**Background**
Garages, farm workshops and repair shops clean greasy parts by hand. They need a floor-standing parts washer: an open tank of water-based degreaser with a lid, a work surface, and a pumped stream that the user can aim. It will sell through several sellers, 20,000 a year.

**Goals**
- Hold 50 L of degreaser, with spare room for parts, and still pump at 40 L.
- Deliver at least 150 L/h at the outlet, which stays where the user puts it.
- Carry a single part of 15 kg anywhere on the work surface, and 20 kg of cans and tools, spread out, below the tank.
- Let the lid be lifted with one hand, with under 25 N at its front edge. It stays open by itself, and stays shut once closed.
- In a fire, close the lid without help before its release reaches 100 °C.
- Let grit settle away from the pump. The filter comes out for rinsing without tools, and the tank empties without being tipped.

**Constraints**
- Floor space within 950 x 650 mm, cord aside, with the back against a wall and the lid open or shut.
- Tank rim 700 to 900 mm above the floor.
- Empty mass under 30 kg, for two people to carry.
- The stand must come off with common hand tools, for transport.
- Supply 230 V, 50 Hz, through a cord with a fused BS 1363/A plug. Both poles are switched. The tank and the metal round live parts are earthed. The cord's anchorage holds a pull of 100 N.
- Electric parts must withstand splashes of degreaser.
- Indoor use on a level floor, with air and fluid up to 40 °C.

## Design

**Fifty litres at bench height**

Full, the washer weighs about 26 kg of metal, 50 kg of fluid, 15 kg of parts and 20 kg of stores: 111 kg, or 1,090 N. On a floor that isn't quite flat, two diagonal legs may take it all, so I count 550 N on one leg.

The first choice is where the fluid lives. A sink over a separate drum is common. A 50 L drum 400 mm across is 400 mm deep, so at 40 L its surface lies about 0.3 m above the floor and the outlet about 1 m. That is nearly 0.7 m of lift before any losses, and the drum fills the space meant for stores. I put the fluid in the tank itself. Its floor is 722 x 482 mm, so 50 L stands about 145 mm deep and 40 L about 116 mm. The lift to the nozzle drops to about 0.33 m.

The tank is 265 mm deep and its base stands 545 mm above the floor, which puts the rim at 810 mm. The work shelf's top lies 150 mm above the tank's base, just clear of a full fill. Grit drops through its holes and settles, while the pump's filter draws from about 55 mm above the floor upward.

Folding the tank from sheet would leave four corner seams of 265 mm, over 20 km of leak-tight weld a year. I draw it in 1.2 mm steel DC04, in two draws, with walls that open upward by 1.2° and 45 mm floor corners. Those corners are the hard part of the draw: DC01 may tear there, so the tank gets this deep-drawing grade. Long beads and end panels stiffen the walls. The window and drain hole are pierced after the draw.

The stand is four pressed angle legs and a flanged shelf. A welded frame would be stiff, but it can't be taken apart. Mine uses 24 M6 x 12 screws: four at the top of each leg, into brackets under the tank, and two at the shelf. A screwdriver and a 10 mm spanner undo them.

**A lid that stays up, except in a fire**

The lid is 0.8 mm sheet with a hat-section stiffener, about 4.2 kg with its hinge leaf. A plain prop needs a second hand and doesn't let go in a fire. A gas spring lifts well, but keeps pushing when it is hot. I use a telescopic strut with a coil spring whose upper seat can be released.

The lid stops at 58°. Its centre of mass is then still about 145 mm in front of the hinge, so its weight closes it with 41 N x 0.145 m = 6.0 N m. The spring, at 1.83 N/mm and 90 mm of compression, gives 165 N. The strut's line passes 51 mm from the hinge, so it holds with about 8.5 N m, 1.4 times the weight's moment. Shut, the strut is 40 mm shorter and pushes 238 N, but its line passes only 17 mm from the hinge: 4.0 N m against 11.6 N m of weight. The lid stays down, and lifts with (11.6 - 4.0) / 0.56 = 14 N at the front edge.

The spring is 278 mm long and 15.6 mm across, so it would buckle if it stood free. A flat tongue guides it inside, and a folded channel outside.

Its upper end bears on a small pivoted plate. A link of two brass plates, soldered with an alloy that melts at 74 °C, ties the plate's nose down. The spring acts 21 mm from the pivot and the link 32.6 mm, so the link carries up to 238 x 21 / 32.6 = 153 N. Over a lap of 16 x 15 mm that is 0.64 MPa, low enough to hope that the solder doesn't creep. If it did, the open lid could drop on the user, so links must first hold twice their load for months at 40 °C, as they have to last for years. When it melts, the plate swings away and the lid falls. A pin over the spring's closed bottom coil keeps the spring on its slider, so it can't fly out.

**Mains next to a bath**

A pump outside the tank would need a hole below the fluid, or have to prime itself. I hang a submersible pump in a flooded housing on the right end wall, and pass its lead through a window whose sill is 181 mm up, 35 mm above a full fill. To the sill the tank holds about 62 L, which is the spare room for parts.

The switch box sits outside the window and hooks over its sill. One sponge gasket, 3 mm thick, seals both box and window. Six standoffs stop its squeeze at a third, however hard the screws are driven. The lead enters through a sealed gland 63 mm above the full fill. A booted two-pole switch cuts live and neutral. Earth runs unswitched to studs on the switch box and the housing, and on to the pump; toothed washers under the two wall screws bond the tank.

The pump is bought. At 150 L/h the fluid leaves the 5.5 mm nozzle at 1.75 m/s, which costs 0.16 m of head. With 0.33 m of lift and perhaps 0.3 m of friction in the 7 mm bore, I need about 0.8 m. A 13 W pump sold as 200 L/h and 1 m would fall short: figures like these are usually the two ends of a pump's curve, which leaves under 0.5 m at 150 L/h. I choose one of 25 W that gives at least 1.5 m there. It is 52 mm deep, and still stands 11 mm clear of the housing's back.

The outlet is a bought stay-put metal spout. Held out level, its 0.22 kg acts about 0.3 m out, or 0.65 N m. I allow 2 N m for the hand that bends it, and lead that through a steel seat into the housing, so the plastic elbow doesn't carry it alone.

The filter is a foam pad in a perforated cover that slides up out of two guides.

**Making and joining it**

At 20,000 a year, press tools suit nearly every sheet part. Lid, housing, covers, switch box and basket are drawn. Legs and shelves are pressed. Brackets, supports, guides, hinge leaves and stay pieces come from progressive dies. The drain boss and nozzle are turned; the elbow and spigot are moulded in PP.

Brackets, shelf supports, stay bracket and drain boss are welded to the tank, then the lid with its pinned hinge. This weldment is powder coated and baked before the stay goes in, because baking would melt the link. The stand follows. The pump box is wired and tested on the bench, hooked on the sill and screwed through the wall. Work shelf, spout and basket come last.

**Check against the brief**

- Capacity: met. 50 L lies 35 mm below the window, and 40 L covers the pump's inlet by about 70 mm.
- Flow of 150 L/h, and a spout that stays put: to be tested, as friction in a wound bore is uncertain. The pump's 1.5 m, less 0.33 m of lift and 0.16 m at the nozzle, leaves 1.0 m for it, over three times the friction I allowed. Under a hand's 2 N m the spout's steel seat sees about 185 MPa, which soft DC01 may not bear; it is HC340LA, which yields at 340 MPa or more, for a margin of 340 / 185 = 1.8.
- Work surface, 15 kg: met by calculation, and to be tested. In the middle of one free edge, 147 N x 470 mm / 4 on a section modulus of about 87 mm³ gives 199 MPa, and DC01 can be as soft as 140 MPa. So this shelf is HC340LA too, for a margin of 340 / 199 = 1.7, though it springs back more in the press.
- Lower shelf, 20 kg spread out: met. All of it along one long edge gives 196 N x 602 mm / 8 / 148 mm³ = 100 MPa.
- Lid force: met by calculation, 14 N. It stays shut, and holds open with 1.4 times the moment needed, as long as the solder holds: that is to be tested.
- Fire closure: the link lets go at 74 °C, by its alloy. The fall itself is to be tested, since the lid must push the spout down.
- Grit: to be tested. It has about 55 mm of depth below the filter's lowest holes to settle in.
- Filter without tools: met.
- Emptying without tipping: met through the drain plug, but the floor is flat, so a film stays behind to be wiped out, and the fluid below the filter's holes leaves the pump housing only slowly, through the play round its cover.
- Floor space: met, about 825 x 565 mm. The open lid reaches under 4 mm behind the hinge pin.
- Rim height: met, 810 mm. Mass: met, 26 to 27 kg. Stand off with hand tools: met.
- Fused plug and two-pole switching: met. Earth continuity, splash sealing, running at 40 °C and the 100 N cord pull: to be tested.

Some weak spots stay open. Nothing stops the pump from running dry, and uncooled it could overheat, so I buy it with a thermal cut-out built in. A test run dry, in air at 40 °C, must show that this trips in time; if not, the tank needs a float switch. The shut stay hangs only 3 mm above the top of a basket placed under it, so parts that stand higher there would hold the lid open, in a fire too. I have yet to ask the buyer whether marking that strip of the work shelf to be kept clear is enough. After a release, the stay has to be changed, or taken out and rebuilt with a new link.

I won't release the model below until every test named above is passed, the links' included.

design.py (build123d, millimetres) builds the pieces and their assembly, and ends with product, the parts list, where each made piece names the folder of its shop programs. Its other words: bodies: what moves as one, the first standing still; joins: how the copies of a body hold; joints: a tree, each at 0 in the pose drawn; after: joints that move first; holds_by: the pair that keeps a setting, or hand, or load; stops: copies that meet at the end of a range; loops: pins that close a linkage; springs: their two ends; order: each copy with the way it comes from, and how far; show: about six seconds of the product at work; comes_out: pulls right out; along: threaded on before the wire is fixed; flexes: a piece that bends as the hinge; carries: the load of its use; yearly: how many are made in a year; spec: the ratings, loads, sizes and flows of such a product; turn: leaves its place by turning; harnesses: wires and cables with their ends, holds and runs, cut to length; fills: oil, gas, sand, potting or vacuum in a vessel, not drawn. Part 1 of 2:

FILE: design.py
"""Floor-standing parts washer, 50 litres: a drawn tank on four legs, a lid on a fire-safe spring stay, a pump box and a flexible spout."""
from math import asin, atan2, cos, degrees, radians, sin, sqrt, tan

from build123d import *


# Tank
RIM_L, RIM_W, RIM_CORNER, TANK_H, TANK_T = 775, 540, 65, 265, 1.2
FLOOR_L, FLOOR_W, FLOOR_CORNER, DRAFT = 722, 482, 45, 1.2
FLOOR_R, MOUTH_R, LIP_H, LIP_R = 21, 6, 9, 2.4
BEAD_L, BEAD_W, BEAD_H, BEAD_SLOPE, BEAD_Z = 530, 28, 5, 65, 150
PANEL_L, PANEL_W, PANEL_H, PANEL_SLOPE, PANEL_CORNER, PANEL_Z = 330, 122, 4, 60, 18, 108
BOX_Y = 110  # middle of the pump box and of its window
WINDOW_L, WINDOW_H, SILL_Z, WALL_SCREWS = 114, 64, 181, ((-66, 231), (66, 231))  # the window behind the pump box, and the screws beside it
DRAIN_X, DRAIN_HOLE = 240, 18.2
BOSS_D, BOSS_H, BOSS_PILOT, DRAIN_M, DRAIN_PITCH, SEAL_SEAT_D, SEAL_SEAT_H = 25, 12, 18, 14, 1.5, 17.4, 1.55

# Stand
STAND_L, STAND_W, LEG_H, LEG_W, LEG_T, LEG_PLAY = 684, 432, 545, 78, 1.2, 0.5
LEG_LINES, LEG_MID = (20, 62), 41  # ribs and top screws, and the shelf screw, from the leg's corner
RIB_L, RIB_W, RIB_H, RIB_Z = 440, 5, 2, 242
FOOT_FROM, FOOT_TO, FOOT_W, FOOT_CORNER = 15, 72, 12, 6
M6_HOLE, M6_SLOT, TOP_SCREW_DROP, SHELF_SCREW_DROP = 6.6, 11, 18, 10.5
BRACKET_W, BRACKET_H, BRACKET_T, BRACKET_GAP, BRACKET_CUT = 73, 30, 1.5, 8, 40
SHELF_Z, SHELF_H, SHELF_T, SHELF_BORDER, SHELF_DIP, SHELF_GAP = 205, 21, 1.2, 32, 2, 4
SHELF_L, SHELF_W = STAND_L - 2 * LEG_T, STAND_W - 2 * LEG_T

# Work shelf and basket
SUPPORT_L, SUPPORT_W, SUPPORT_T, SUPPORT_Z, END_STOP_W, END_STOP_H = 416, 20, 1.2, 134, 15, 10
TRAY_L, TRAY_W, TRAY_H, TRAY_T, TRAY_CUT, TRAY_X = 450, 472, 16, 1.2, 20, -108
TRAY_HOLE, TRAY_PITCH, TRAY_HOLES = 6, 24, (7, 7)
BASKET_L, BASKET_W, BASKET_H, BASKET_CORNER, BASKET_BRIM, BASKET_AT = 200, 130, 42, 22, 9, (-245, -100)  # it clears the stay under the shut lid
BASKET_HOLE, BASKET_PITCH, BASKET_HOLES, BASKET_SLOT, BASKET_SLOTS = 5, 20, (8, 5), (4, 22), 7
SKID_X, SKID_L, SKID_W, SKID_H = 83, 80, 4, 2
THIN, THIN_R, TIP_R = 0.8, 2.4, 3  # gauge and inside radius of the light pressings; corners of the blanks

# Hinge and lid; the lid's places are measured from the hinge pin: forward, and up when shut
HINGE_T, HINGE_PIN, HINGE_HEAD, HINGE_BORE, HINGE_CURL, LEAF_W = 1.2, 3, (4.5, 1), 3.2, 285, 18
KNUCKLES, KNUCKLE_PITCH, KNUCKLE_GAP, KNUCKLE_ROOM = 12, 26.5, 0.6, 3.6
HINGE_R, HINGE_L = HINGE_BORE / 2 + HINGE_T, 2 * KNUCKLES * KNUCKLE_PITCH
LID_L, LID_W, LID_CORNER, LID_OPEN = 810, 560, 98, 58
LID_SKIRT, LOW_SKIRT, SKIRT_FROM, LOW_SKIRT_FROM = 14, 5, 108, 18
LID_BORDER, LID_RISE, LID_SLOPE, LID_BLEND = 26, 7, 50, 4
HAT_L, HAT_W, HAT_FLANGE, HAT_H, HAT_T, HAT_AT = 736, 68, 18, 10, 1.5, 288
LUG_GAP, LUG_H, LUG_L, LUG_END, LUG_PIN = 22.2, 19, 33, 7, 12
LUG_ROOT, RELIEF = 9.5, 2

# Spring stay; along it from the slider's pin (z), and toward the lid (y)
PIN_D, PIN_HOLE, STAY_T = 5, 5.5, 1.5
CHANNEL_W, CHANNEL_FRONT, CHANNEL_BACK, CHANNEL_FOOT, CHANNEL_TOP, CHANNEL_NECK = 21, 9.8, 11, 9, 212, 166
HEAD_PIN, HEAD_R, PLATE_PIN, WEB_TOP, TRAVEL = (38, 205), 7, (21, 202), 206, 45
KEEPER_W, KEEPER_FROM, KEEPER_TO = 8, 115, 155  # lips that keep the spring in the channel
HOOK_W, HOOK_R, HOOK_OUT, HOOK_TIP, HOOK_WINDOW = 7, 0.75, 3.6, 3.5, 10  # the link's hook
PLATE_T, PLATE_Z, PLATE_W, PLATE_EAR, NOSE_L, NOSE_ANGLE = 2, 210, 16.6, 6.7, 4, 40
PLATE_R, PLATE_EAR_R, PLATE_FRONT, NOSE_ROOT = 1, 6, 0.5 - CHANNEL_FRONT, -3.3 - CHANNEL_FRONT
LINK_T, LINK_W, LINK_EYE, LINK_SPAN, LINK_LAP, LINK_KEY = 1.2, 15, 8, 35, 16, (6, 1.8, 0.6)
LINK_Z = PLATE_Z + PLATE_T - sqrt(LINK_EYE**2 - HOOK_W**2) / 2 - LINK_SPAN / 2  # the link is taut between the plate's nose and the hook
HOOK_Z = 2 * LINK_Z - PLATE_Z - PLATE_T + STAY_T / 2
HOOK_ROOT = HOOK_Z + HOOK_R + STAY_T
SLIDER_T, SLIDER_W, SHOULDER_Z, TONGUE_W, TONGUE_TOP = 5, 16, 22, 9, 160  # the spring's guide
SPRING_D, SPRING_WIRE, SPRING_COILS, SPRING_FREE = 15.6, 2.1, 44, 278
ANCHOR_D, ANCHOR_L, ANCHOR_OUT = 2, 12, 4  # the pin over the spring's closed end coil, which keeps it on the slider when the link parts
ANCHOR_Z = SHOULDER_Z + 2.5 * SPRING_WIRE
CLEVIS_W, CLEVIS_PIN, CLEVIS_Z, CLEVIS_TOP, CLEVIS_NOSE, CLEVIS_SLANT = 15, 24, 251, 7, 8, 15
EAR_L, EAR_H, EAR_CORNER = 24, 28, 8
EAR_TOPS, BRIDGE_FROM, BRIDGE_TO = (CLEVIS_TOP, -38), 40, 75  # the lower ears and the bridge

# Pump box: x to the front, y up, z from its back into the tank
HOUSING_W, HOUSING_H, HOUSING_D, HOUSING_CORNER, HOUSING_T, HOUSING_R, HOUSING_Z = 160, 232, 76, 26, 1, 4, 141
COVER_PLAY, COVER_D, COVER_SCREW_Z = 0.3, 13, HOUSING_D - 5
FILTER_W, FILTER_H, FILTER_D, FILTER_CORNER, FILTER_BRIM, FILTER_Y, PAD_T = 78, 84, 8, 8, 9, -52, 12
FILTER_HOLE, FILTER_PITCH, FILTER_HOLES = 6, 12, (6, 6)
GUIDE_X, GUIDE_L, GUIDE_W, GUIDE_LIP, GUIDE_RISE, GUIDE_SLOPE, STOP_D, STOP_H = 43, 70, 19, 6, 1.4, 30, 6, 1.8
FLARE_L, FLARE_W, FLARE_R, FLARE_ANGLE = 10, 4.5, 1.5, 25
PUMP_X, PUMP_W, PUMP_D, PUMP_H, OUTLET_Y, OUTLET_Z, OUTLET_X = -51, 56, 52, 76, -78, 38, 15
PUMP_SCREWS, TAP_PILOT, TAP_HOLE = (-18, -48), 3.2, 4.5
SOCKET_D, SOCKET_L, NOSE_D, SPIGOT_BODY, SPIGOT_L, SPIGOT_FLANGE, BORE = 13, 8, 10, 5, 12, (17, 2), 7
ELBOW_X, ELBOW_D, ELBOW_H, ELBOW_WALL, COLLAR_D, COLLAR_L, MOULD_R = 103, 20, 20, 2.2, 17, 3, 0.6
SEAT_W, SEAT_T, SEAT_FOOT, SEAT_HOLE, SEAT_SCREWS = 44, 1.5, 12, 13.5, (16, 8)
SEAT_TOP = ELBOW_H + SEAT_T
G14, G14_PITCH, G14_L, G14_CORE = 13.16, 1.337, 13, 11.3  # G1/4 port for the spout; the bore below it passes through the thread's crests
SWITCH_BOX_L, SWITCH_BOX_W, SWITCH_BOX_D, SWITCH_BOX_CORNER = 76, 40, 46, 10  # deep enough for the receptacles and a bend of their wires behind the switch
FLANGE_L, FLANGE_TOP, FLANGE_FOOT, FLANGE_SCREWS = 110, 28, 34, [(x, y) for x in (-47, 47) for y in (-18, 18)]
SWITCH_BOX_Y = SILL_Z - HOUSING_Z + FLANGE_TOP
SWITCH_X, SWITCH_CUT, BOOT_T, BUSH_HOLE, CORD_Z, EARTH_X = -20, (19.2, 22), 0.6, (12, 10.8), 28, 4
GLAND_M, GLAND_HOLE, GLAND_RING, LEAD_AT = 12, 12.2, 1, (-25, SWITCH_BOX_Y)
GASKET_L, GASKET_H, GASKET_T, GASKET_GAP, STANDOFF_D, STAR_T = 150, 78, 3, 2, 7.1, 0.5  # the standoffs stop the gasket's squeeze at a third

# Wiring
CORD_D, CORE_MM2, AMPS = 6.8, 0.75, 0.22  # H05RN-F 3G0.75; 25 W at a power factor near 0.5
CORD_L, CORD_CORE_L, CORD_EARTH_L = 1800, 55, 70  # free lengths; the earth cores are the longest, so that they let go last
LEAD_L, LEAD_CORE_L, LEAD_EARTH_L, EARTH_LINK_L = 83, 95, 100, 110  # the cores and the link reach the switch box while it is tipped open
BUSH_IN, GLAND_IN, SHEATH_PAST = 9.6, 7, 4  # bush and gland reach into the switch box, and the sheaths past them
GLAND_NECK, GLAND_H = 13, 21  # the gland's seal grips the lead between these heights
LEAD_EXIT, SLEEVE_D, SLEEVE_L = (18, -11), 11, 6  # where the lead leaves the pump's potting
PLUG_FOOT, PLUG_CORD_Z, GUARD_D, GUARD_L = 22, 10, 13, 20  # the plug's moulded cord guard
SWITCH_DEPTH, TAB_W, TAB_L, TAB_Y, LOAD_TAB_X, MAINS_TAB_X = 12.5, 4.8, 7.5, 5.5, 0, 7  # push-on tabs 4.8 x 0.8, IEC 61210
M4_NUT_H, RING_T, LOCK_T = 3.2, 0.75, 0.9  # an earth stud's nuts, ring terminals and spring washer
RING_Z = STAR_T + M4_NUT_H

# Spout
SPOUT_D, SPOUT_BORE, SPOUT_PITCH, FITTING_H = 11, 7, 3.3, 20
SPOUT_RISE, SPOUT_ARCS, SPOUT_END = 122, ((410, 36), (107, 101)), 23  # straight, (radius, angle) twice, straight
NOZZLE_D, NOZZLE_L, NOZZLE_CONE, NOZZLE_TIP, NOZZLE_BORE, NOZZLE_GRIP = 13, 33, 13, 7.5, 5.5, 14

# Frames
LOW = Align.CENTER, Align.CENTER, Align.MIN
HIGH = Align.CENTER, Align.CENTER, Align.MAX
CORNER = Align.MIN, Align.MIN, Align.MIN
TANK = Pos(0, 0, LEG_H)
FRONT, RIGHT, REAR, LEFT = (Rot(0, 0, 90 * k) * Pos(0, -(FLOOR_W, FLOOR_L)[k % 2] / 2, 0) * Rot(90 + DRAFT, 0, 0) for k in range(4))  # walls: y up, z outward
FLANGES = [lambda s, z: Pos(s, 0, z) * Rot(90, 0, 90), lambda s, z: Pos(0, s, z) * Rot(0, -90, 0)]  # a leg's outer faces: x up, z outward
INWARD = Pos(0, 0, -TANK_T) * Rot(0, 180, 0)
HINGE = Pos(0, RIM_W / 2, LEG_H + TANK_H + HINGE_R)
LID = HINGE * Rot(-LID_OPEN, 0, 0)
HAT = LID * Pos(0, -HAT_AT, HINGE_R + LID_RISE - HAT_H)
CLEVIS = TANK * REAR * Pos(0, CLEVIS_Z) * INWARD
FOOT_PIVOT, HEAD_PIVOT = (CLEVIS * Pos(0, 0, CLEVIS_PIN)).position, (HAT * Pos(0, 0, -LUG_PIN)).position
REACH = HEAD_PIVOT - FOOT_PIVOT
SLIDER_PINS = sqrt(REACH.length**2 - HEAD_PIN[0] ** 2) - HEAD_PIN[1]
STAY = Pos(FOOT_PIVOT) * Rot(degrees(atan2(-REACH.Y, REACH.Z) + asin(HEAD_PIN[0] / REACH.length)), 0, 0) * Pos(0, 0, SLIDER_PINS)
BOX = TANK * RIGHT * Pos(BOX_Y, HOUSING_Z, -GASKET_GAP) * INWARD
COVER_Z = HOUSING_D + THIN_R + THIN  # the cover's outer face
SWITCH_BOX = BOX * Pos(0, SWITCH_BOX_Y, -GASKET_GAP) * Rot(0, 180, 0)
ELBOW = BOX * Pos(ELBOW_X, OUTLET_Y, OUTLET_Z) * Rot(-90, 0, 0)  # z up the spout, the pump toward -x
SPOUT = ELBOW * Pos(0, 0, SEAT_TOP) * Rot(0, 0, 90)


def outline(*corners):
    """A face through (x, y) or (x, y, radius) corners."""
    with BuildSketch() as face:
        Polygon(*[c[:2] for c in corners], align=None)
        for x, y, radius in (c for c in corners if len(c) == 3):
            fillet(face.vertices().sort_by_distance((x, y, 0))[0], radius)
    return face.sketch


def bent(t, *points, r=None):
    """The section of bent sheet about its middle line; the inside radius is t unless given."""
    with BuildSketch() as section:
        with BuildLine():
            FilletPolyline(*points, radius=(r or t) + t / 2)
        trace(line_width=t)
    return section.sketch


def emboss(places, t, length, width, corner, height, slope=45, blend=0):
    """Raises a form with a flat top of length x width out of the sheet's face at each place; without a corner its ends are round."""
    run = height * tan(radians(slope))
    with BuildPart() as form:
        with BuildSketch():
            if corner:
                RectangleRounded(length + 2 * run, width + 2 * run, corner + run)
            else:
                SlotOverall(length + 2 * run, width + 2 * run)
        extrude(amount=height, taper=slope)
        if blend:
            Box(length + 2 * run + blend, width + 2 * run + blend, t / 2, align=HIGH)
            root, top = form.faces().filter_by(Plane.XY).sort_by(Axis.Z)[1:]
            fillet(root.inner_wires()[0].edges() + top.edges(), blend)
    add([place * form.part for place in places])
    add([place * Pos(0, 0, -t) * form.part for place in places], mode=Mode.SUBTRACT)


def pan(length, width, corner, depth, t, r, brim=None, brim_r=None, draft=0):
    """A drawn pan, open upward, with the outside of its floor on z = 0; brim is the outline of its flange."""
    with BuildPart() as shell:
        with BuildSketch():
            RectangleRounded(length, width, corner)
        extrude(amount=depth, taper=-draft)
        if brim:
            with BuildSketch(Plane.XY.offset(depth)):
                RectangleRounded(*brim)
            extrude(amount=-t)
        with BuildSketch(Plane.XY.offset(t)):
            RectangleRounded(length, width, corner)
            offset(amount=t * tan(radians(draft)) - t)
        extrude(amount=depth, taper=-draft, mode=Mode.SUBTRACT)
        level = lambda k: shell.faces().filter_by(Plane.XY).sort_by(Axis.Z)[k]
        fillet(level(1).edges(), r)
        fillet(level(0).edges(), r + t)
        if brim:
            fillet(level(2).inner_wires()[0].edges(), brim_r or r)
            fillet(level(3).inner_wires()[0].edges(), (brim_r or r) + t)
    return shell.part


def turned(*profile):
    """A round piece about z from its (radius, z) outline."""
    with BuildPart() as piece:
        with BuildSketch(Plane.XZ):
            add(outline(*profile))
        revolve(axis=Axis.Z)
    return piece.part


def ring(outer, bore, length):
    return turned((bore / 2, 0), (outer / 2, 0), (outer / 2, length), (bore / 2, length))


def bush_hole():
    with BuildSketch() as hole:
        Circle(BUSH_HOLE[0] / 2)
        Rectangle(*BUSH_HOLE, mode=Mode.INTERSECT)
    return hole.sketch


# ---- Tank and stand


def tank_pressing(stock=0):
    """The drawn tank with a flat flange, wider by the stock for its lip."""
    return pan(FLOOR_L, FLOOR_W, FLOOR_CORNER, TANK_H, TANK_T, FLOOR_R, (RIM_L + 2 * stock, RIM_W + 2 * stock, RIM_CORNER + stock), MOUTH_R, DRAFT)


def tank_pierced(stock=0):
    with BuildPart() as tank:
        add(tank_pressing(stock))
        with BuildSketch(Plane(RIGHT * Pos(BOX_Y, 0))):
            with Locations((0, SILL_Z + WINDOW_H / 2)):
                RectangleRounded(WINDOW_L, WINDOW_H, TANK_T)
            with Locations(*WALL_SCREWS):
                Circle(TAP_HOLE / 2)
        extrude(amount=2 * TANK_T, both=True, mode=Mode.SUBTRACT)
        with Locations((DRAIN_X, 0)):
            Cylinder(DRAIN_HOLE / 2, TANK_T, align=LOW, mode=Mode.SUBTRACT)
    return tank.part


def make_tank():
    with BuildPart() as tank:
        add(tank_pierced())
        with BuildSketch(Plane.XY.offset(TANK_H)):  # turned-down lip
            RectangleRounded(RIM_L, RIM_W, RIM_CORNER)
            offset(amount=-TANK_T, mode=Mode.SUBTRACT)
        extrude(amount=-LIP_H)
        for k, radius in ((-2, LIP_R), (-1, LIP_R + TANK_T)):
            fillet(tank.faces().filter_by(Plane.XY).sort_by(Axis.Z)[k].outer_wire().edges(), radius)
        run = BEAD_H * tan(radians(BEAD_SLOPE))
        emboss([wall * Pos(0, BEAD_Z) for wall in (FRONT, REAR)], TANK_T, BEAD_L - 2 * run, BEAD_W - 2 * run, None, BEAD_H, BEAD_SLOPE, 10)
        run = PANEL_H * tan(radians(PANEL_SLOPE))
        emboss([wall * Pos(0, PANEL_Z) for wall in (LEFT, RIGHT)], TANK_T, PANEL_L - 2 * run, PANEL_W - 2 * run, PANEL_CORNER - run, PANEL_H, PANEL_SLOPE, 8)
    return tank.part


def make_drain_boss():
    with BuildPart() as boss:
        Cylinder(BOSS_D / 2, BOSS_H, align=HIGH)
        chamfer(boss.edges().group_by(Axis.Z)[0], 0.5)
        Cylinder(BOSS_PILOT / 2, TANK_T, align=LOW)
        with Locations(Plane.XY.offset(-BOSS_H).rotated((180, 0, 0))):
            CounterBoreHole(DRAIN_M / 2, SEAL_SEAT_D / 2, SEAL_SEAT_H)
    return boss.part


def make_leg_bracket():
    t = BRACKET_T
    with BuildPart() as bracket:
        with BuildSketch(Plane.YZ.offset(BRACKET_GAP)):
            add(bent(t, (t / 2, -BRACKET_H), (t / 2, -t / 2), (BRACKET_GAP, -t / 2)))
        extrude(amount=BRACKET_W - BRACKET_GAP)
        fillet(bracket.edges().filter_by(Axis.Y).group_by(Axis.Z)[0], TIP_R)
        with BuildSketch(Plane.XZ):
            with Locations(*[(x - LEG_T, -TOP_SCREW_DROP) for x in LEG_LINES]):
                Circle(M6_HOLE / 2)
        extrude(amount=-t, mode=Mode.SUBTRACT)
        mirror(about=Plane((0, 0, 0), z_dir=(1, -1, 0)))
        with BuildSketch():  # the plate that is welded to the tank
            Polygon((BRACKET_GAP, BRACKET_GAP), (BRACKET_W, BRACKET_GAP), (BRACKET_W, BRACKET_CUT), (BRACKET_CUT, BRACKET_W), (BRACKET_GAP, BRACKET_W), align=None)
        extrude(amount=-t)
    return bracket.part


def leg_pressing():
    with BuildPart() as leg:
        Box(LEG_W, LEG_W, LEG_H - LEG_PLAY, align=CORNER)
        fillet(leg.edges().sort_by_distance((0, 0, 0))[:3], 2 * LEG_T)
        offset(amount=-LEG_T, openings=[leg.faces().sort_by(axis)[-1] for axis in (Axis.X, Axis.Y, Axis.Z)])
        emboss([flange(x, RIB_Z) for flange in FLANGES for x in LEG_LINES], LEG_T, RIB_L, RIB_W, None, RIB_H, 50, 3)
    return leg.part


def make_leg():
    root = 2 * LEG_T
    foot = [(FOOT_FROM, root), (FOOT_FROM, FOOT_W, FOOT_CORNER), (FOOT_TO, FOOT_W, FOOT_CORNER), (FOOT_TO, root), (LEG_W, root)]
    with BuildPart() as leg:
        add(leg_pressing())
        with BuildSketch():  # an inturned foot is left on each flange
            add(outline((root, root), *foot, (LEG_W, LEG_W), *[(y, x, *r) for x, y, *r in reversed(foot)]))
        extrude(amount=LEG_T, mode=Mode.SUBTRACT)
        with BuildSketch(Plane.XZ, Plane.YZ):
            with Locations(*[(x, LEG_H - TOP_SCREW_DROP) for x in LEG_LINES]):
                SlotOverall(M6_SLOT, M6_HOLE)
            with Locations((LEG_MID, SHELF_Z - SHELF_SCREW_DROP)):
                Circle(M6_HOLE / 2)
        extrude(amount=LEG_T, both=True, mode=Mode.SUBTRACT)
    return leg.part


def flanged(length, width, height, t, cut):
    """A panel, top on z = 0, with four flanges turned down; they stop cut short of its corners."""
    with BuildPart() as panel:
        for plane, across, along in ((Plane.YZ, width, length), (Plane.XZ, length, width)):
            edge = across / 2 - t / 2
            with BuildSketch(plane):
                add(bent(t, (-edge, -height), (-edge, -t / 2), (edge, -t / 2), (edge, -height)))
            extrude(amount=along / 2 - cut, both=True)
    return panel.part


def shelf_pressing():
    with BuildPart() as shelf:
        add(flanged(SHELF_L, SHELF_W, SHELF_H, SHELF_T, SHELF_GAP))
        emboss([Pos(0, 0, -SHELF_T) * Rot(180, 0, 0)], SHELF_T, SHELF_L - 2 * SHELF_BORDER, SHELF_W - 2 * SHELF_BORDER, 20, SHELF_DIP, 55, 4)
    return shelf.part


def make_lower_shelf():
    with BuildPart() as shelf:
        add(shelf_pressing())
        for plane, side in ((Plane.XZ, STAND_L), (Plane.YZ, STAND_W)):
            with BuildSketch(plane):
                with Locations((0, -SHELF_SCREW_DROP)), GridLocations(side - 2 * LEG_MID, 0, 2, 1):
                    Circle(M6_HOLE / 2)
            extrude(amount=STAND_L, both=True, mode=Mode.SUBTRACT)
    return shelf.part


def make_shelf_support():
    t, end = SUPPORT_T, SUPPORT_L / 2 - SUPPORT_T / 2
    with BuildPart() as support:  # the wall lies toward -y, the ledge on z = 0
        with BuildSketch(Plane.YZ):
            add(bent(t, (SUPPORT_W, -t / 2), (t / 2, -t / 2), (t / 2 + (SUPPORT_W - t / 2) * tan(radians(DRAFT)), -SUPPORT_W)))
        extrude(amount=end - 2 * t, both=True)
        with BuildSketch(Plane.XZ.offset(-SUPPORT_W)):  # the ends are turned up, and hold the work shelf between them
            add(bent(t, (-end, END_STOP_H), (-end, -t / 2), (end, -t / 2), (end, END_STOP_H)))
        extrude(amount=END_STOP_W)
        fillet(support.edges().filter_by(Axis.X).group_by(Axis.Z)[-1], TIP_R)
    return support.part


def make_work_shelf():
    with BuildPart() as shelf:
        add(flanged(TRAY_L, TRAY_W, TRAY_H, TRAY_T, TRAY_CUT))
        fillet(shelf.edges().group_by(Axis.Z)[0].group_by(SortBy.LENGTH)[0], TIP_R)
        with BuildSketch():  # bevelled corners clear the tank's
            Rectangle(TRAY_L - 8 * TRAY_T, TRAY_W - 8 * TRAY_T)
            chamfer(vertices(), TRAY_CUT - 4 * TRAY_T)
        extrude(amount=-TRAY_T)
        with GridLocations(TRAY_PITCH, TRAY_PITCH, *TRAY_HOLES):
            Hole(TRAY_HOLE / 2)
    return shelf.part


def basket_pressing():
    with BuildPart() as basket:
        add(pan(BASKET_L, BASKET_W, BASKET_CORNER, BASKET_H, THIN, 6, (BASKET_L + 2 * BASKET_BRIM, BASKET_W + 2 * BASKET_BRIM, BASKET_CORNER + BASKET_BRIM), 4))
        emboss([Pos(x, 0) * Rot(180, 0, 90) for x in (-SKID_X, SKID_X)], THIN, SKID_L, SKID_W, None, SKID_H, 55)  # two skids keep its floor off the shelf
    return basket.part


def make_basket():
    with BuildPart() as basket:
        add(basket_pressing())
        with GridLocations(BASKET_PITCH, BASKET_PITCH, *BASKET_HOLES):
            Hole(BASKET_HOLE / 2)
        with BuildSketch(Plane.XZ):
            with Locations((0, BASKET_H / 2)), GridLocations(BASKET_PITCH, 0, BASKET_SLOTS, 1):
                SlotOverall(BASKET_SLOT[1], BASKET_SLOT[0], rotation=90)
        extrude(amount=BASKET_W, both=True, mode=Mode.SUBTRACT)
    return basket.part


# ---- Lid


def make_hinge_leaf():
    first, curl = KNUCKLE_GAP / 2 - HINGE_L / 2, HINGE_CURL
    with BuildPart() as leaf:  # about the pin; the leaf lies below it, toward -y
        with Locations((first, -KNUCKLE_ROOM, -HINGE_R)):
            Box(HINGE_L - KNUCKLE_PITCH - KNUCKLE_GAP, LEAF_W - KNUCKLE_ROOM, HINGE_T, align=(Align.MIN, Align.MAX, Align.MIN))
        with BuildSketch(*[Plane.YZ.offset(first + 2 * k * KNUCKLE_PITCH) for k in range(KNUCKLES)]):
            with BuildLine():
                Line((-KNUCKLE_ROOM, HINGE_T / 2 - HINGE_R), (0, HINGE_T / 2 - HINGE_R))
                CenterArc((0, 0), HINGE_R - HINGE_T / 2, -90, curl)
            trace(line_width=HINGE_T)
        extrude(amount=KNUCKLE_PITCH - KNUCKLE_GAP)
    return leaf.part


def make_hinge_pin(tail=0):
    with BuildPart() as pin:  # headed; the tail at its other end is peened into a second head once it is through the knuckles
        Cylinder(HINGE_PIN / 2, HINGE_L, rotation=(0, 90, 0))
        with Locations(Plane.YZ.offset(HINGE_L / 2)):
            Cylinder(HINGE_HEAD[0] / 2, HINGE_HEAD[1], align=LOW)
        with Locations(Plane.YZ.offset(-HINGE_L / 2)):
            Cylinder((HINGE_PIN if tail else HINGE_HEAD[0]) / 2, tail or HINGE_HEAD[1], align=HIGH)
    return pin.part


def lid_pressing():
    with BuildPart() as lid:  # the outer face of its border lies on z = 0
        with BuildSketch():
            RectangleRounded(LID_L, LID_W, LID_CORNER)
        extrude(amount=-LID_SKIRT)
        fillet(lid.edges().group_by(Axis.Z)[-1], THIN_R + THIN)
        with BuildSketch():  # raised field
            RectangleRounded(LID_L - 2 * LID_BORDER, LID_W - 2 * LID_BORDER, LID_CORNER - LID_BORDER)
        extrude(amount=LID_RISE, taper=LID_SLOPE)
        border, field = lid.faces().filter_by(Plane.XY).sort_by(Axis.Z)[1:]
        fillet(border.inner_wires()[0].edges() + field.edges(), LID_BLEND)
        offset(amount=-THIN, openings=lid.faces().sort_by(Axis.Z)[0])
    return lid.part


def make_lid():
    back, bend = LID_W / 2, THIN_R + THIN
    with BuildPart() as lid:
        add(lid_pressing())
        with Locations((0, back - SKIRT_FROM, -LOW_SKIRT)):  # the skirt is low where it passes over the rim
            Box(LID_L, SKIRT_FROM, LID_SKIRT, align=(Align.CENTER, Align.MIN, Align.MAX), mode=Mode.SUBTRACT)
        with BuildSketch():  # and left off along the hinge
            with Locations((0, back)):
                Rectangle(LID_L, 2 * LOW_SKIRT_FROM)
            RectangleRounded(LID_L - 2 * bend, LID_W - 2 * bend, LID_CORNER - bend, mode=Mode.SUBTRACT)
        extrude(amount=-LID_SKIRT, mode=Mode.SUBTRACT)
    return lid.part


def lug_window():
    front, back, end = -LUG_END - RELIEF, LUG_L - LUG_END + RELIEF, LUG_ROOT + LUG_H + RELIEF
    return [(LUG_ROOT, back), (end, back, 2), (end, front, LUG_END), (LUG_ROOT, front)]


def make_stiffener():
    t, side, top = HAT_T, HAT_W / 2 - HAT_T / 2, HAT_H - HAT_T / 2
    with BuildPart() as hat:  # the crown's outer face lies on z = 0, the hinge toward +y
        with BuildSketch(Plane.YZ):
            add(bent(t, (-HAT_W / 2 - HAT_FLANGE, top), (-side, top), (-side, t / 2), (side, t / 2), (side, top), (HAT_W / 2 + HAT_FLANGE, top)))
        extrude(amount=HAT_L / 2)
        fillet(hat.edges().filter_by(Axis.Z).group_by(Axis.X)[-1].group_by(SortBy.DISTANCE)[-1], TIP_R)
        with BuildSketch():  # the lug is folded out of the crown
            add(outline(*lug_window()))
        extrude(amount=t, mode=Mode.SUBTRACT)
        with BuildSketch(Plane.XZ.offset(LUG_END)):
            add(bent(t, (0, t / 2), (LUG_GAP / 2 + t / 2, t / 2), (LUG_GAP / 2 + t / 2, t - LUG_H)))
        extrude(amount=-LUG_L)
        fillet(hat.edges().filter_by(Axis.X).group_by(Axis.Z)[0], LUG_END - 1)
        with Locations(Plane.YZ), Locations((0, -LUG_PIN)):
            Hole(PIN_HOLE / 2)
        mirror(about=Plane.YZ)
    return hat.part


# ---- Spring stay with its fusible link


def clevis_cheek():
    """The flat of one cheek between its bends, as (out from the wall, up); and the way down its slanted front."""
    down = Vector(-sin(radians(CLEVIS_SLANT)), -cos(radians(CLEVIS_SLANT)))
    nose, back = Vector(CLEVIS_PIN + CLEVIS_NOSE, 0), 2 * STAY_T
    top, foot = nose + down * (CLEVIS_TOP / down.Y), nose + down * BRIDGE_TO
    return [(back, CLEVIS_TOP), (top.X, top.Y, 6), (foot.X, foot.Y), (back, foot.Y + (foot.X - back) * tan(radians(CLEVIS_SLANT)))], nose, down


def make_stay_bracket():
    t, side = STAY_T, CLEVIS_W / 2 - STAY_T / 2
    cheek, nose, down = clevis_cheek()
    with BuildPart() as bracket:  # its ears lie on the wall, z = 0
        with BuildSketch(Plane.ZY.offset(-side)):
            add(outline(*cheek))
            with Locations((CLEVIS_PIN, 0)):
                Circle(PIN_HOLE / 2, mode=Mode.SUBTRACT)
        extrude(amount=t / 2, both=True)
        with BuildSketch(*[Plane.XZ.offset(-top) for top in EAR_TOPS]):
            add(bent(t, (side, 3 * t), (side, t / 2), (CLEVIS_W / 2 + EAR_L, t / 2)))
        extrude(amount=EAR_H)
        fillet(bracket.edges().filter_by(Axis.Z).group_by(Axis.X)[-1], EAR_CORNER)
        start = nose + down * BRIDGE_FROM
        with BuildSketch(Plane((0, start.Y, start.X), x_dir=(1, 0, 0), z_dir=(0, down.Y, down.X))):
            add(bent(t, (side, -t), (side, 1.5 * t), (0, 1.5 * t)))
        extrude(amount=BRIDGE_TO - BRIDGE_FROM)
        mirror(about=Plane.YZ)
    return bracket.part


def channel_side():
    """The free edge of the channel's side, as (toward the lid, along the stay)."""
    root, start, end, head = CHANNEL_BACK - 2 * STAY_T - 0.5, KEEPER_FROM - RELIEF, KEEPER_TO + RELIEF, HEAD_PIN[0] + HEAD_R
    return [(CHANNEL_BACK, -CHANNEL_FOOT, 5), (CHANNEL_BACK, start), (root, start, STAY_T), (root, end, STAY_T), (CHANNEL_BACK, end),
            (CHANNEL_BACK, CHANNEL_NECK, 10), (head, HEAD_PIN[1] - 5, HEAD_R), (head, CHANNEL_TOP, HEAD_R)]


def make_stay_channel():
    t, side, web = STAY_T, CHANNEL_W / 2 - STAY_T / 2, STAY_T / 2 - CHANNEL_FRONT
    flat = 2 * t - CHANNEL_FRONT  # where the sides leave their bends
    knee, turn = web - HOOK_OUT, radians(NOSE_ANGLE)
    with BuildPart() as channel:
        with BuildSketch(Plane.XY.offset(-CHANNEL_FOOT)):
            add(bent(t, (-side, 0), (-side, web), (side, web), (side, 0)))
        extrude(amount=CHANNEL_FOOT + WEB_TOP)
        with BuildSketch(Plane.YZ.offset(side), Plane.YZ.offset(-side)):
            add(outline((flat, -CHANNEL_FOOT), *channel_side(), (flat, CHANNEL_TOP, t)))
        extrude(amount=t / 2, both=True)
        with BuildSketch(Plane.XY.offset(KEEPER_FROM)):
            add(bent(t, (side, 0), (side, CHANNEL_BACK - t / 2), (CHANNEL_W / 2 - KEEPER_W, CHANNEL_BACK - t / 2)))
            mirror(about=Plane.YZ)
        extrude(amount=KEEPER_TO - KEEPER_FROM)
        with BuildSketch(Plane.YZ):
            with Locations(HEAD_PIN, PLATE_PIN):
                Circle(PIN_HOLE / 2)
            with Locations((0, TRAVEL / 2 + (PIN_HOLE - PIN_D) / 2)):
                SlotCenterToCenter(TRAVEL, PIN_HOLE, rotation=90)
        extrude(amount=CHANNEL_W, both=True, mode=Mode.SUBTRACT)
        with Locations((0, web, HOOK_ROOT)):  # the link's hook is folded square out of the web, and its tip turned down
            Box(HOOK_W + 2 * t, t, HOOK_WINDOW, align=HIGH, mode=Mode.SUBTRACT)
        with BuildSketch(Plane.YZ):
            add(bent(t, (web, HOOK_ROOT + t), (web, HOOK_Z), (knee, HOOK_Z), (knee - HOOK_TIP * cos(turn), HOOK_Z - HOOK_TIP * sin(turn)), r=HOOK_R))
        extrude(amount=HOOK_W / 2, both=True)
    return channel.part


def spring_seat():
    """The edge of the safety plate from its nose to its ears, with the relief for their bends."""
    neck, ears = PLATE_W / 2 - PLATE_T - PLATE_R, PLATE_PIN[0] - PLATE_EAR
    return [(PLATE_W / 2, PLATE_FRONT, PLATE_T), (PLATE_W / 2, ears - RELIEF), (neck, ears - RELIEF, 1.5), (neck, ears)]


def make_safety_plate():
    t, side, back = PLATE_T, PLATE_W / 2 - PLATE_T / 2, PLATE_PIN[0] + PLATE_EAR
    ear_foot = PLATE_PIN[1] - PLATE_Z - PLATE_EAR
    with BuildPart() as plate:  # the spring bears on z = 0
        with BuildSketch(Plane.XZ.offset(-back)):
            add(bent(t, (-side, ear_foot), (-side, t / 2), (side, t / 2), (side, ear_foot), r=PLATE_R))
        extrude(amount=2 * PLATE_EAR)
        fillet(plate.edges().filter_by(Axis.X).group_by(Axis.Z)[0], PLATE_EAR_R)
        with Locations(Plane.YZ), Locations((PLATE_PIN[0], PLATE_PIN[1] - PLATE_Z)):
            Hole(PIN_HOLE / 2)
        with BuildSketch():
            add(outline((0, PLATE_FRONT), *spring_seat(), (0, back - 2 * PLATE_EAR)))
            mirror(about=Plane.YZ)
        extrude(amount=t)
        with BuildSketch(Plane.YZ):  # the nose that the link holds down
            add(bent(t, (0, t / 2), (NOSE_ROOT, t / 2), (NOSE_ROOT - NOSE_L * cos(radians(NOSE_ANGLE)), t / 2 + NOSE_L * sin(radians(NOSE_ANGLE))), r=PLATE_R))
        extrude(amount=HOOK_W / 2, both=True)
    return plate.part


def make_link_plate():
    with BuildPart() as plate:  # about the middle of the soldered lap
        with BuildSketch():
            add(outline((-LINK_W / 2, -LINK_LAP / 2, 2 * LINK_T), (LINK_W / 2, -LINK_LAP / 2, 2 * LINK_T), (LINK_W / 2, LINK_SPAN / 2), (-LINK_W / 2, LINK_SPAN / 2)))
            with Locations((0, LINK_SPAN / 2)):
                Circle(LINK_W / 2)
                Circle(LINK_EYE / 2, mode=Mode.SUBTRACT)
        extrude(amount=LINK_T)
        emboss([Pos(0, y * LINK_LAP / 4, LINK_T) for y in (-1, 1)], LINK_T, *LINK_KEY[:2], None, LINK_KEY[2])  # keys that nest in the other plate's
    return plate.part


def slider_outline():
    w, tongue, foot = SLIDER_W / 2, TONGUE_W / 2, -SLIDER_PINS - SLIDER_W / 2
    half = [(w, foot, 6), (w, SHOULDER_Z), (tongue, SHOULDER_Z, 1), (tongue, TONGUE_TOP, 3)]
    return half + [(-x, *rest) for x, *rest in reversed(half)]


def make_stay_slider():
    with BuildPart() as slider:
        with BuildSketch(Plane.YZ):
            add(outline(*slider_outline()))
            with Locations((0, 0), (0, -SLIDER_PINS)):
                Circle(PIN_HOLE / 2, mode=Mode.SUBTRACT)
        extrude(amount=SLIDER_T / 2, both=True)
        with Locations(Plane.XZ), Locations((0, ANCHOR_Z)):
            Hole(ANCHOR_D / 2)
    return slider.part


def make_stay_spring():
    with BuildPart() as spring:
        add(ring(SPRING_D, SPRING_D - 2 * SPRING_WIRE, PLATE_Z - SHOULDER_Z))
        with BuildSketch(Plane.XZ), Locations((0, ANCHOR_Z - SHOULDER_Z)):  # the gap between two coils that the anchor pin stands in
            Circle(SPRING_WIRE / 2)
        extrude(amount=-SPRING_D, mode=Mode.SUBTRACT)
    return spring.part


# ---- Pump box


def housing_pressing():
    return pan(HOUSING_W, HOUSING_H, HOUSING_CORNER, HOUSING_D, HOUSING_T, HOUSING_R)


SEAT_HOLES = [(OUTLET_Y + SEAT_SCREWS[1], OUTLET_Z + s * SEAT_SCREWS[0]) for s in (-1, 1)]
STANDOFFS = [(x, SWITCH_BOX_Y + y) for x, y in FLANGE_SCREWS] + [(x, z - HOUSING_Z) for x, z in WALL_SCREWS]
HOUSING_BACK = [(TAP_HOLE, (0, SWITCH_BOX_Y)), (GLAND_HOLE, LEAD_AT), *[(STANDOFF_D, at) for at in STANDOFFS]]
HOUSING_SIDES = {
    1: [(COLLAR_D + 0.8, (OUTLET_Y, OUTLET_Z)), (TAP_PILOT, (0, COVER_SCREW_Z)), *[(TAP_HOLE, at) for at in SEAT_HOLES]],
    -1: [(TAP_PILOT, (0, COVER_SCREW_Z)), *[(TAP_HOLE, (y, OUTLET_Z)) for y in PUMP_SCREWS]],
}


def make_pump_housing():
    with BuildPart() as housing:
        add(housing_pressing())
        for plane, holes in [(Plane.XY, HOUSING_BACK)] + [(Plane.YZ.offset(s * HOUSING_W / 2), h) for s, h in HOUSING_SIDES.items()]:
            with BuildSketch(plane):
                for d, at in holes:
                    with Locations(at):
                        Circle(d / 2)
            extrude(amount=2 * HOUSING_T, both=True, mode=Mode.SUBTRACT)
    return housing.part


GASKET_Y, GASKET_CORNER = SILL_Z + WINDOW_H / 2 - HOUSING_Z, HOUSING_CORNER - HOUSING_R - HOUSING_T


def make_gasket():
    with BuildPart() as gasket:  # closed-cell nitrile sponge at its free thickness; it seals the switch box, and the tank's window round it
        with BuildSketch():
            with Locations((0, GASKET_Y)):
                RectangleRounded(GASKET_L, GASKET_H, GASKET_CORNER)
            with Locations((0, SWITCH_BOX_Y)):
                RectangleRounded(SWITCH_BOX_L, SWITCH_BOX_W, SWITCH_BOX_CORNER, mode=Mode.SUBTRACT)
            with Locations(*STANDOFFS):
                Circle(STANDOFF_D / 2, mode=Mode.SUBTRACT)
        extrude(amount=GASKET_T)
    return gasket.part


COVER_W, COVER_H = (size + 2 * (COVER_PLAY + THIN) for size in (HOUSING_W, HOUSING_H))
STOP_Y = FILTER_Y - FILTER_H / 2 - FILTER_BRIM - STOP_H - STOP_D / 2


def cover_pressing():
    with BuildPart() as cover:  # its outer face lies on z = 0
        with Locations(Rot(0, 180, 0)):
            add(pan(COVER_W, COVER_H, HOUSING_CORNER + COVER_PLAY + THIN, COVER_D, THIN, THIN_R))
        emboss([Pos(0, STOP_Y)], THIN, 2 * STOP_D, STOP_D, None, STOP_H)  # the filter stands on it
    return cover.part


def make_housing_cover():
    with BuildPart() as cover:
        add(cover_pressing())
        with Locations((0, FILTER_Y)), GridLocations(FILTER_PITCH, FILTER_PITCH, *FILTER_HOLES):
            Hole(FILTER_HOLE / 2)
        with Locations(Plane.YZ), Locations((0, COVER_SCREW_Z - COVER_Z)):
            Hole(TAP_HOLE / 2)
    return cover.part


def make_filter_guide():
    low, high, run = THIN / 2, THIN / 2 + GUIDE_RISE, GUIDE_RISE / tan(radians(GUIDE_SLOPE))
    knee, flare = GUIDE_L / 2 + RELIEF, Vector(FLARE_L, 0).rotate(Axis.Z, FLARE_ANGLE)
    with BuildPart() as guide:  # the lip's free edge lies on x = 0, the foot on z = 0
        with BuildSketch(Plane.XZ):
            add(bent(THIN, (0, high), (GUIDE_LIP, high), (GUIDE_LIP + run, low), (GUIDE_W, low)))
        extrude(amount=GUIDE_L / 2, both=True)
        fillet(guide.edges().filter_by(Axis.Z).group_by(Axis.X)[-1], TIP_R)
        with BuildSketch(Plane.YZ):  # the lip's ends are flared to lead the filter in
            add(bent(THIN, (-knee - flare.X, high + flare.Y), (-knee, high), (knee, high), (knee + flare.X, high + flare.Y)))
        extrude(amount=FLARE_W)
        fillet([e for e in guide.edges().filter_by(GeomType.LINE) if e.length < 1.01 * THIN and abs(e.center().Y) > knee + FLARE_L / 2], FLARE_R)
    return guide.part


def filter_pressing():
    return pan(FILTER_W, FILTER_H, FILTER_CORNER, FILTER_D + THIN, THIN, THIN_R, (FILTER_W + 2 * FILTER_BRIM, FILTER_H + 2 * FILTER_BRIM, FILTER_CORNER))


def make_filter_cover():
    with BuildPart() as cover:
        add(filter_pressing())
        with GridLocations(FILTER_PITCH, FILTER_PITCH, *FILTER_HOLES):
            Hole(FILTER_HOLE / 2)
    return cover.part


PAD = FILTER_W - 3 * THIN, FILTER_H - 3 * THIN, FILTER_CORNER - THIN


def make_filter_pad():
    with BuildPart() as pad:  # at its free thickness; the filter cover squeezes it by a third
        with BuildSketch():
            RectangleRounded(*PAD)
        extrude(amount=PAD_T)
    return pad.part


def sill_lip(start, end):
    """The section of the switch box's flange: its lip hooks over the window's sill, outside the wall."""
    t, step = THIN, THIN / 2 - FLANGE_TOP
    return bent(t, (start, t / 2), (step + TANK_T, t / 2), (step, t / 2 + TANK_T), (end, t / 2 + TANK_T))


def switch_box_pressing():
    with BuildPart() as box:  # its flange lies on the gasket, z = 0
        with Locations(Pos(0, 0, SWITCH_BOX_D) * Rot(0, 180, 0)):
            add(pan(SWITCH_BOX_L, SWITCH_BOX_W, SWITCH_BOX_CORNER, SWITCH_BOX_D, THIN, THIN_R, (FLANGE_L, 2 * FLANGE_TOP, 4)))
        split(bisect_by=Plane.XZ.offset(FLANGE_TOP - 4), keep=Keep.BOTTOM)
        with BuildSketch(Plane.YZ):
            add(sill_lip(4 - FLANGE_TOP, -FLANGE_FOOT))
        extrude(amount=FLANGE_L / 2, both=True)
        fillet(box.edges().filter_by(Axis.Z).group_by(Axis.Y)[0], 4)
    return box.part


def make_switch_box():
    with BuildPart() as box:
        add(switch_box_pressing())
        with Locations(*FLANGE_SCREWS, (EARTH_X, 0)):
            Hole(TAP_HOLE / 2)
        with Locations((SWITCH_X, 0, SWITCH_BOX_D)):
            Box(*SWITCH_CUT, 4 * THIN, mode=Mode.SUBTRACT)
        with BuildSketch(Plane.YZ), Locations((0, CORD_Z)):
            add(bush_hole())
        extrude(amount=SWITCH_BOX_L, mode=Mode.SUBTRACT)
    return box.part


def make_spigot():
    flange, body, nose = SPIGOT_FLANGE[1] / 2, SOCKET_D / 2 - 0.1, NOSE_D / 2
    seat, end = flange + SPIGOT_BODY, flange + SPIGOT_L
    with BuildPart() as spigot:  # an O-ring lies on each nose
        add(turned((BORE / 2, 0), (SPIGOT_FLANGE[0] / 2, 0), (SPIGOT_FLANGE[0] / 2, flange), (body, flange, MOULD_R), (body - 0.05, seat),
                   (nose, seat, MOULD_R), (nose - 0.07, end, MOULD_R), (BORE / 2 + 0.12, end)))
        mirror(about=Plane.XY)
    return spigot.part


ELBOW_L = ELBOW_X - OUTLET_X - SPIGOT_FLANGE[1] - 0.5  # with end play at the spigot
ELBOW_LEG = NOSE_D + 0.2 + 2 * ELBOW_WALL


def elbow_body():
    collar, socket, leg, rim = ELBOW_X - HOUSING_W / 2, ELBOW_L - SOCKET_L - ELBOW_WALL, ELBOW_LEG / 2, COLLAR_D / 2
    with BuildPart() as body:
        Cone(ELBOW_D / 2 + 0.3, ELBOW_D / 2, ELBOW_H, align=LOW)
        Cone(ELBOW_D / 2 + 0.15, ELBOW_D / 2 + 0.3, ELBOW_D / 2, align=HIGH)
        fillet(body.edges().group_by(Axis.Z)[0], 7)
        with Locations(Rot(0, -90, 0)):  # the leg, with its collar and its socket
            add(turned((0, 0), (leg, 0), (leg, collar, MOULD_R), (rim, collar), (rim, collar + COLLAR_L), (leg, collar + COLLAR_L, MOULD_R),
                       (leg, socket, MOULD_R), (rim, socket), (rim, ELBOW_L), (0, ELBOW_L)))
        fillet(body.edges().filter_by(GeomType.BSPLINE), 1)
    return body.part

def elbow_cores():
    """The riser's bore, and the leg's with its O-ring seat."""
    floor, nose = 3 - ELBOW_D / 2, NOSE_D / 2 + 0.1
    riser = turned((0, floor), (G14_CORE / 2 - 1.8, floor), (G14_CORE / 2 - 0.2, floor + 1.6), (G14_CORE / 2, ELBOW_H - G14_L), (G14 / 2, ELBOW_H - G14_L), (G14 / 2, ELBOW_H), (0, ELBOW_H))
    seat, mouth = ELBOW_L - SOCKET_L, SOCKET_D / 2
    leg = turned((0, 0), (nose - 1.4, 0), (nose, seat), (mouth, seat, MOULD_R), (mouth + 0.07, ELBOW_L - 1), (mouth + 0.5, ELBOW_L), (0, ELBOW_L))
    return riser, Rot(0, -90, 0) * leg


def make_elbow():
    with BuildPart() as elbow:
        add(elbow_body())
        add(elbow_cores(), mode=Mode.SUBTRACT)
    return elbow.part


SEAT_BACK, SEAT_NOSE, SEAT_FORK = ELBOW_X - HOUSING_W / 2, 15, ELBOW_LEG + 1


def make_elbow_seat():
    t = SEAT_T
    with BuildPart() as seat:  # about the elbow's corner; the spout's hexagon clamps its top on the elbow
        with BuildSketch(Plane.XZ):
            add(bent(t, (t / 2 - SEAT_BACK, -SEAT_FOOT), (t / 2 - SEAT_BACK, SEAT_TOP - t / 2), (SEAT_NOSE, SEAT_TOP - t / 2)))
        extrude(amount=SEAT_W / 2, both=True)
        fillet(seat.edges().filter_by(Axis.Z).group_by(Axis.X)[-1], SEAT_NOSE)
        fillet(seat.edges().filter_by(Axis.X).group_by(Axis.Z)[0], TIP_R)
        Hole(SEAT_HOLE / 2)
        with BuildSketch(Plane.YZ):
            with Locations((0, -SEAT_FOOT)):  # the fork keeps the elbow's collar in
                SlotCenterToCenter(2 * SEAT_FOOT, SEAT_FORK, rotation=90)
            with Locations((0, SEAT_SCREWS[1])), GridLocations(2 * SEAT_SCREWS[0], 0, 2, 1):
                Circle(TAP_HOLE / 2)
        extrude(amount=-SEAT_BACK, mode=Mode.SUBTRACT)
    return seat.part


# ---- Spout


def spout_path():
    with BuildLine() as path:
        run = Line((0, FITTING_H - NOZZLE_GRIP), (0, FITTING_H + SPOUT_RISE))
        for radius, angle in SPOUT_ARCS:
            run = JernArc(run @ 1, run % 1, radius, angle)
        Line(run @ 1, run @ 1 + (run % 1) * SPOUT_END)
    return Plane.XZ * path.wire()


def make_spout():
    path = spout_path()
    turns = round(path.length / SPOUT_PITCH)
    at = lambda u: Plane(path @ u, x_dir=(0, 1, 0), z_dir=path % u)
    ribs = [((k + f) / turns, SPOUT_D / 2 - groove) for k in range(turns) for f, groove in ((0, 0.7), (0.25, 0), (0.75, 0))] + [(1, SPOUT_D / 2 - 0.7)]
    with BuildPart() as spout:  # each wound turn shows as a rib
        add(Solid.make_loft([Wire.make_circle(r, at(u)) for u, r in ribs], ruled=True))
        with BuildSketch(at(0)):
            Circle(SPOUT_BORE / 2)
        sweep(path=path, mode=Mode.SUBTRACT)
    return spout.part


def make_spout_fitting():
    with BuildPart() as fitting:
        Cylinder(G14 / 2, G14_L - 1, align=HIGH)  # G1/4
        with BuildSketch():
            RegularPolygon(19 / 2, 6, major_radius=False)
        extrude(amount=5)
        Cylinder(SPOUT_D / 2 + 1.5, FITTING_H, align=LOW)
        with Locations((0, 0, FITTING_H)):
            CounterBoreHole(SPOUT_BORE / 2, SPOUT_D / 2, NOZZLE_GRIP)
    return fitting.part


def nozzle_outside():
    r, sleeve = NOZZLE_D / 2, NOZZLE_L - NOZZLE_CONE
    return [(r - 0.3, 0), (r, 0.3), (r, sleeve - 1), (r - 1, sleeve), (NOZZLE_TIP / 2, NOZZLE_L)]


def make_nozzle():
    return turned(*nozzle_outside(), (NOZZLE_BORE / 2, NOZZLE_L), (NOZZLE_BORE / 2, NOZZLE_GRIP), (SPOUT_D / 2, NOZZLE_GRIP), (SPOUT_D / 2, 0))


# ---- Bought parts


def make_screw(d, length, head_d, head_h, point=0):
    """ISO 7045 pan head with a cross recess; with a point, a tapping screw."""
    tip = [(0.4, -length), (d / 2, point - length)] if point else [(0.4 * d, -length), (d / 2, 0.1 * d - length)]
    with BuildPart() as screw:
        add(turned((0, -length), *tip, (d / 2, 0), (head_d / 2, 0), (head_d / 2, head_h), (0, head_h)))
        fillet(screw.edges().group_by(Axis.Z)[-1], 0.6 * head_h)
        with BuildSketch(Plane.XZ, Plane.YZ):
            Polygon((-0.55 * d, head_h), (-0.15 * d, 0.3 * head_h), (0.15 * d, 0.3 * head_h), (0.55 * d, head_h), align=None)
        extrude(amount=0.1 * d, both=True, mode=Mode.SUBTRACT)
    return screw.part


def make_nut(d, flats, height):
    with BuildPart() as nut:
        with BuildSketch():
            RegularPolygon(flats / 2, 6, major_radius=False)
            Circle(d / 2, mode=Mode.SUBTRACT)
        extrude(amount=height)
    return nut.part


def make_spring_washer(outer, bore, t):
    with BuildPart() as washer:
        add(ring(outer, bore, t))
        Box(outer, 0.4, t, align=(Align.MIN, Align.CENTER, Align.MIN), mode=Mode.SUBTRACT)
    return washer.part


def make_spring_pin():
    with BuildPart() as pin:  # ISO 8752
        add(ring(ANCHOR_D, 0.6 * ANCHOR_D, ANCHOR_L))
        Box(ANCHOR_D, 0.3, ANCHOR_L, align=(Align.MIN, Align.CENTER, Align.MIN), mode=Mode.SUBTRACT)
    return pin.part


def make_toothed_washer():
    with BuildPart() as washer:  # DIN 6797 A, pressed flat
        add(ring(8, 4.3, STAR_T))
        with PolarLocations(4, 8):
            Box(1.6, 1.2, STAR_T, align=LOW, mode=Mode.SUBTRACT)
    return washer.part


def make_lock_nut():
    with BuildPart() as nut:  # ISO 10511
        add(make_nut(4, 7, 3.2))
        add(ring(6.6, 4, 5))
    return nut.part


def make_clevis_pin(length):
    with BuildPart() as pin:  # ISO 2341 B
        add(turned((0, -length), (PIN_D / 2 - 0.8, -length), (PIN_D / 2, 2 - length), (PIN_D / 2, 0), (4, 0), (4, 0.6), (3, 1.6), (0, 1.6)))
        with Locations(Plane.XZ), Locations((0, 2.9 - length)):
            Hole(0.6)
    return pin.part


def make_split_pin():
    with BuildPart() as pin:  # ISO 1234, opened; about the middle of the cross hole, which runs along y
        Cylinder(0.5, PIN_D + 2.4, rotation=(90, 0, 0))
        with BuildSketch():
            with Locations((0, PIN_D / 2 + 1.6)):
                Circle(1.4)
                Circle(0.7, mode=Mode.SUBTRACT)
            for s in (-1, 1):
                with Locations(Pos(0, -PIN_D / 2 - 0.7) * Rot(0, 0, 55 * s)):
                    Rectangle(0.6, 6, align=(Align.CENTER, Align.MAX))
        extrude(amount=0.4, both=True)
    return pin.part


def make_o_ring(bore, cord):
    return Torus((bore + cord) / 2, cord / 2)


def make_drain_plug():
    with BuildPart() as plug:  # DIN 910
        add(turned((0, -12), (6, -12), (DRAIN_M / 2, -11), (DRAIN_M / 2, -2.25), (5.8, -2.25), (5.8, 0), (9.5, 0), (9.5, 3), (0, 3)))
        with BuildSketch():
            RegularPolygon(13 / 2, 6, major_radius=False)
        extrude(amount=9)
    return plug.part


def make_pump():
    mouth = OUTLET_X - PUMP_X
    with BuildPart() as pump:  # about its impeller, the shaft along z and the outlet toward +x
        with BuildSketch(Plane.XY.offset(10)):  # potted motor
            RectangleRounded(PUMP_W, PUMP_D, 8)
        extrude(amount=PUMP_H - 10)
        fillet(pump.edges().group_by(Axis.Z)[-1], 4)
        with Locations((*LEAD_EXIT, PUMP_H)):  # the lead is potted in through a sleeve
            Cone(SLEEVE_D / 2, CORD_D / 2 + 1, SLEEVE_L, align=LOW)
        add(turned((0, -18), (10, -18), (10, -10), (PUMP_D / 2 - 1, -10), (PUMP_D / 2 - 1, 10), (0, 10)))
        with BuildSketch(Plane.YZ):
            Circle(COLLAR_D / 2 + 0.5)
        extrude(amount=mouth)
        add(turned((0, -18), (6, -18), (6, -6), (21, -6), (21, 6), (8.5, 6), (8.5, 40), (1.55, 40), (1.55, 46), (0, 46)), mode=Mode.SUBTRACT)  # inlet, volute, rotor well
        with Locations((0, 0, -9)):  # the shaft's lower bearing
            Box(14, 2, 4)
            Cylinder(3, 4)
        with Locations((0, 0, -9)):
            Cylinder(1.55, 2, align=LOW, mode=Mode.SUBTRACT)
        with Locations(Plane.YZ.offset(mouth)):
            CounterBoreHole(NOSE_D / 2 + 0.1, SOCKET_D / 2, SOCKET_L, mouth)
            CounterSinkHole(SOCKET_D / 2, SOCKET_D / 2 + 0.5, 2, 60)
        with BuildSketch(Plane.YZ.offset(-PUMP_W / 2)), Locations(*[(0, y - OUTLET_Y) for y in PUMP_SCREWS]):
            Circle(TAP_PILOT / 2)
        extrude(amount=13.5, mode=Mode.SUBTRACT)
    return pump.part


def make_impeller():
    with BuildPart() as rotor:
        add(turned((0, -8.9), (1.5, -8.9), (1.5, -4), (3.5, -4), (3.5, 10), (8, 10), (8, 38), (1.5, 38), (1.5, 45.9), (0, 45.9)))
        with PolarLocations(0, 3, angular_range=180):
            Box(38, 1.5, 8)
    return rotor.part
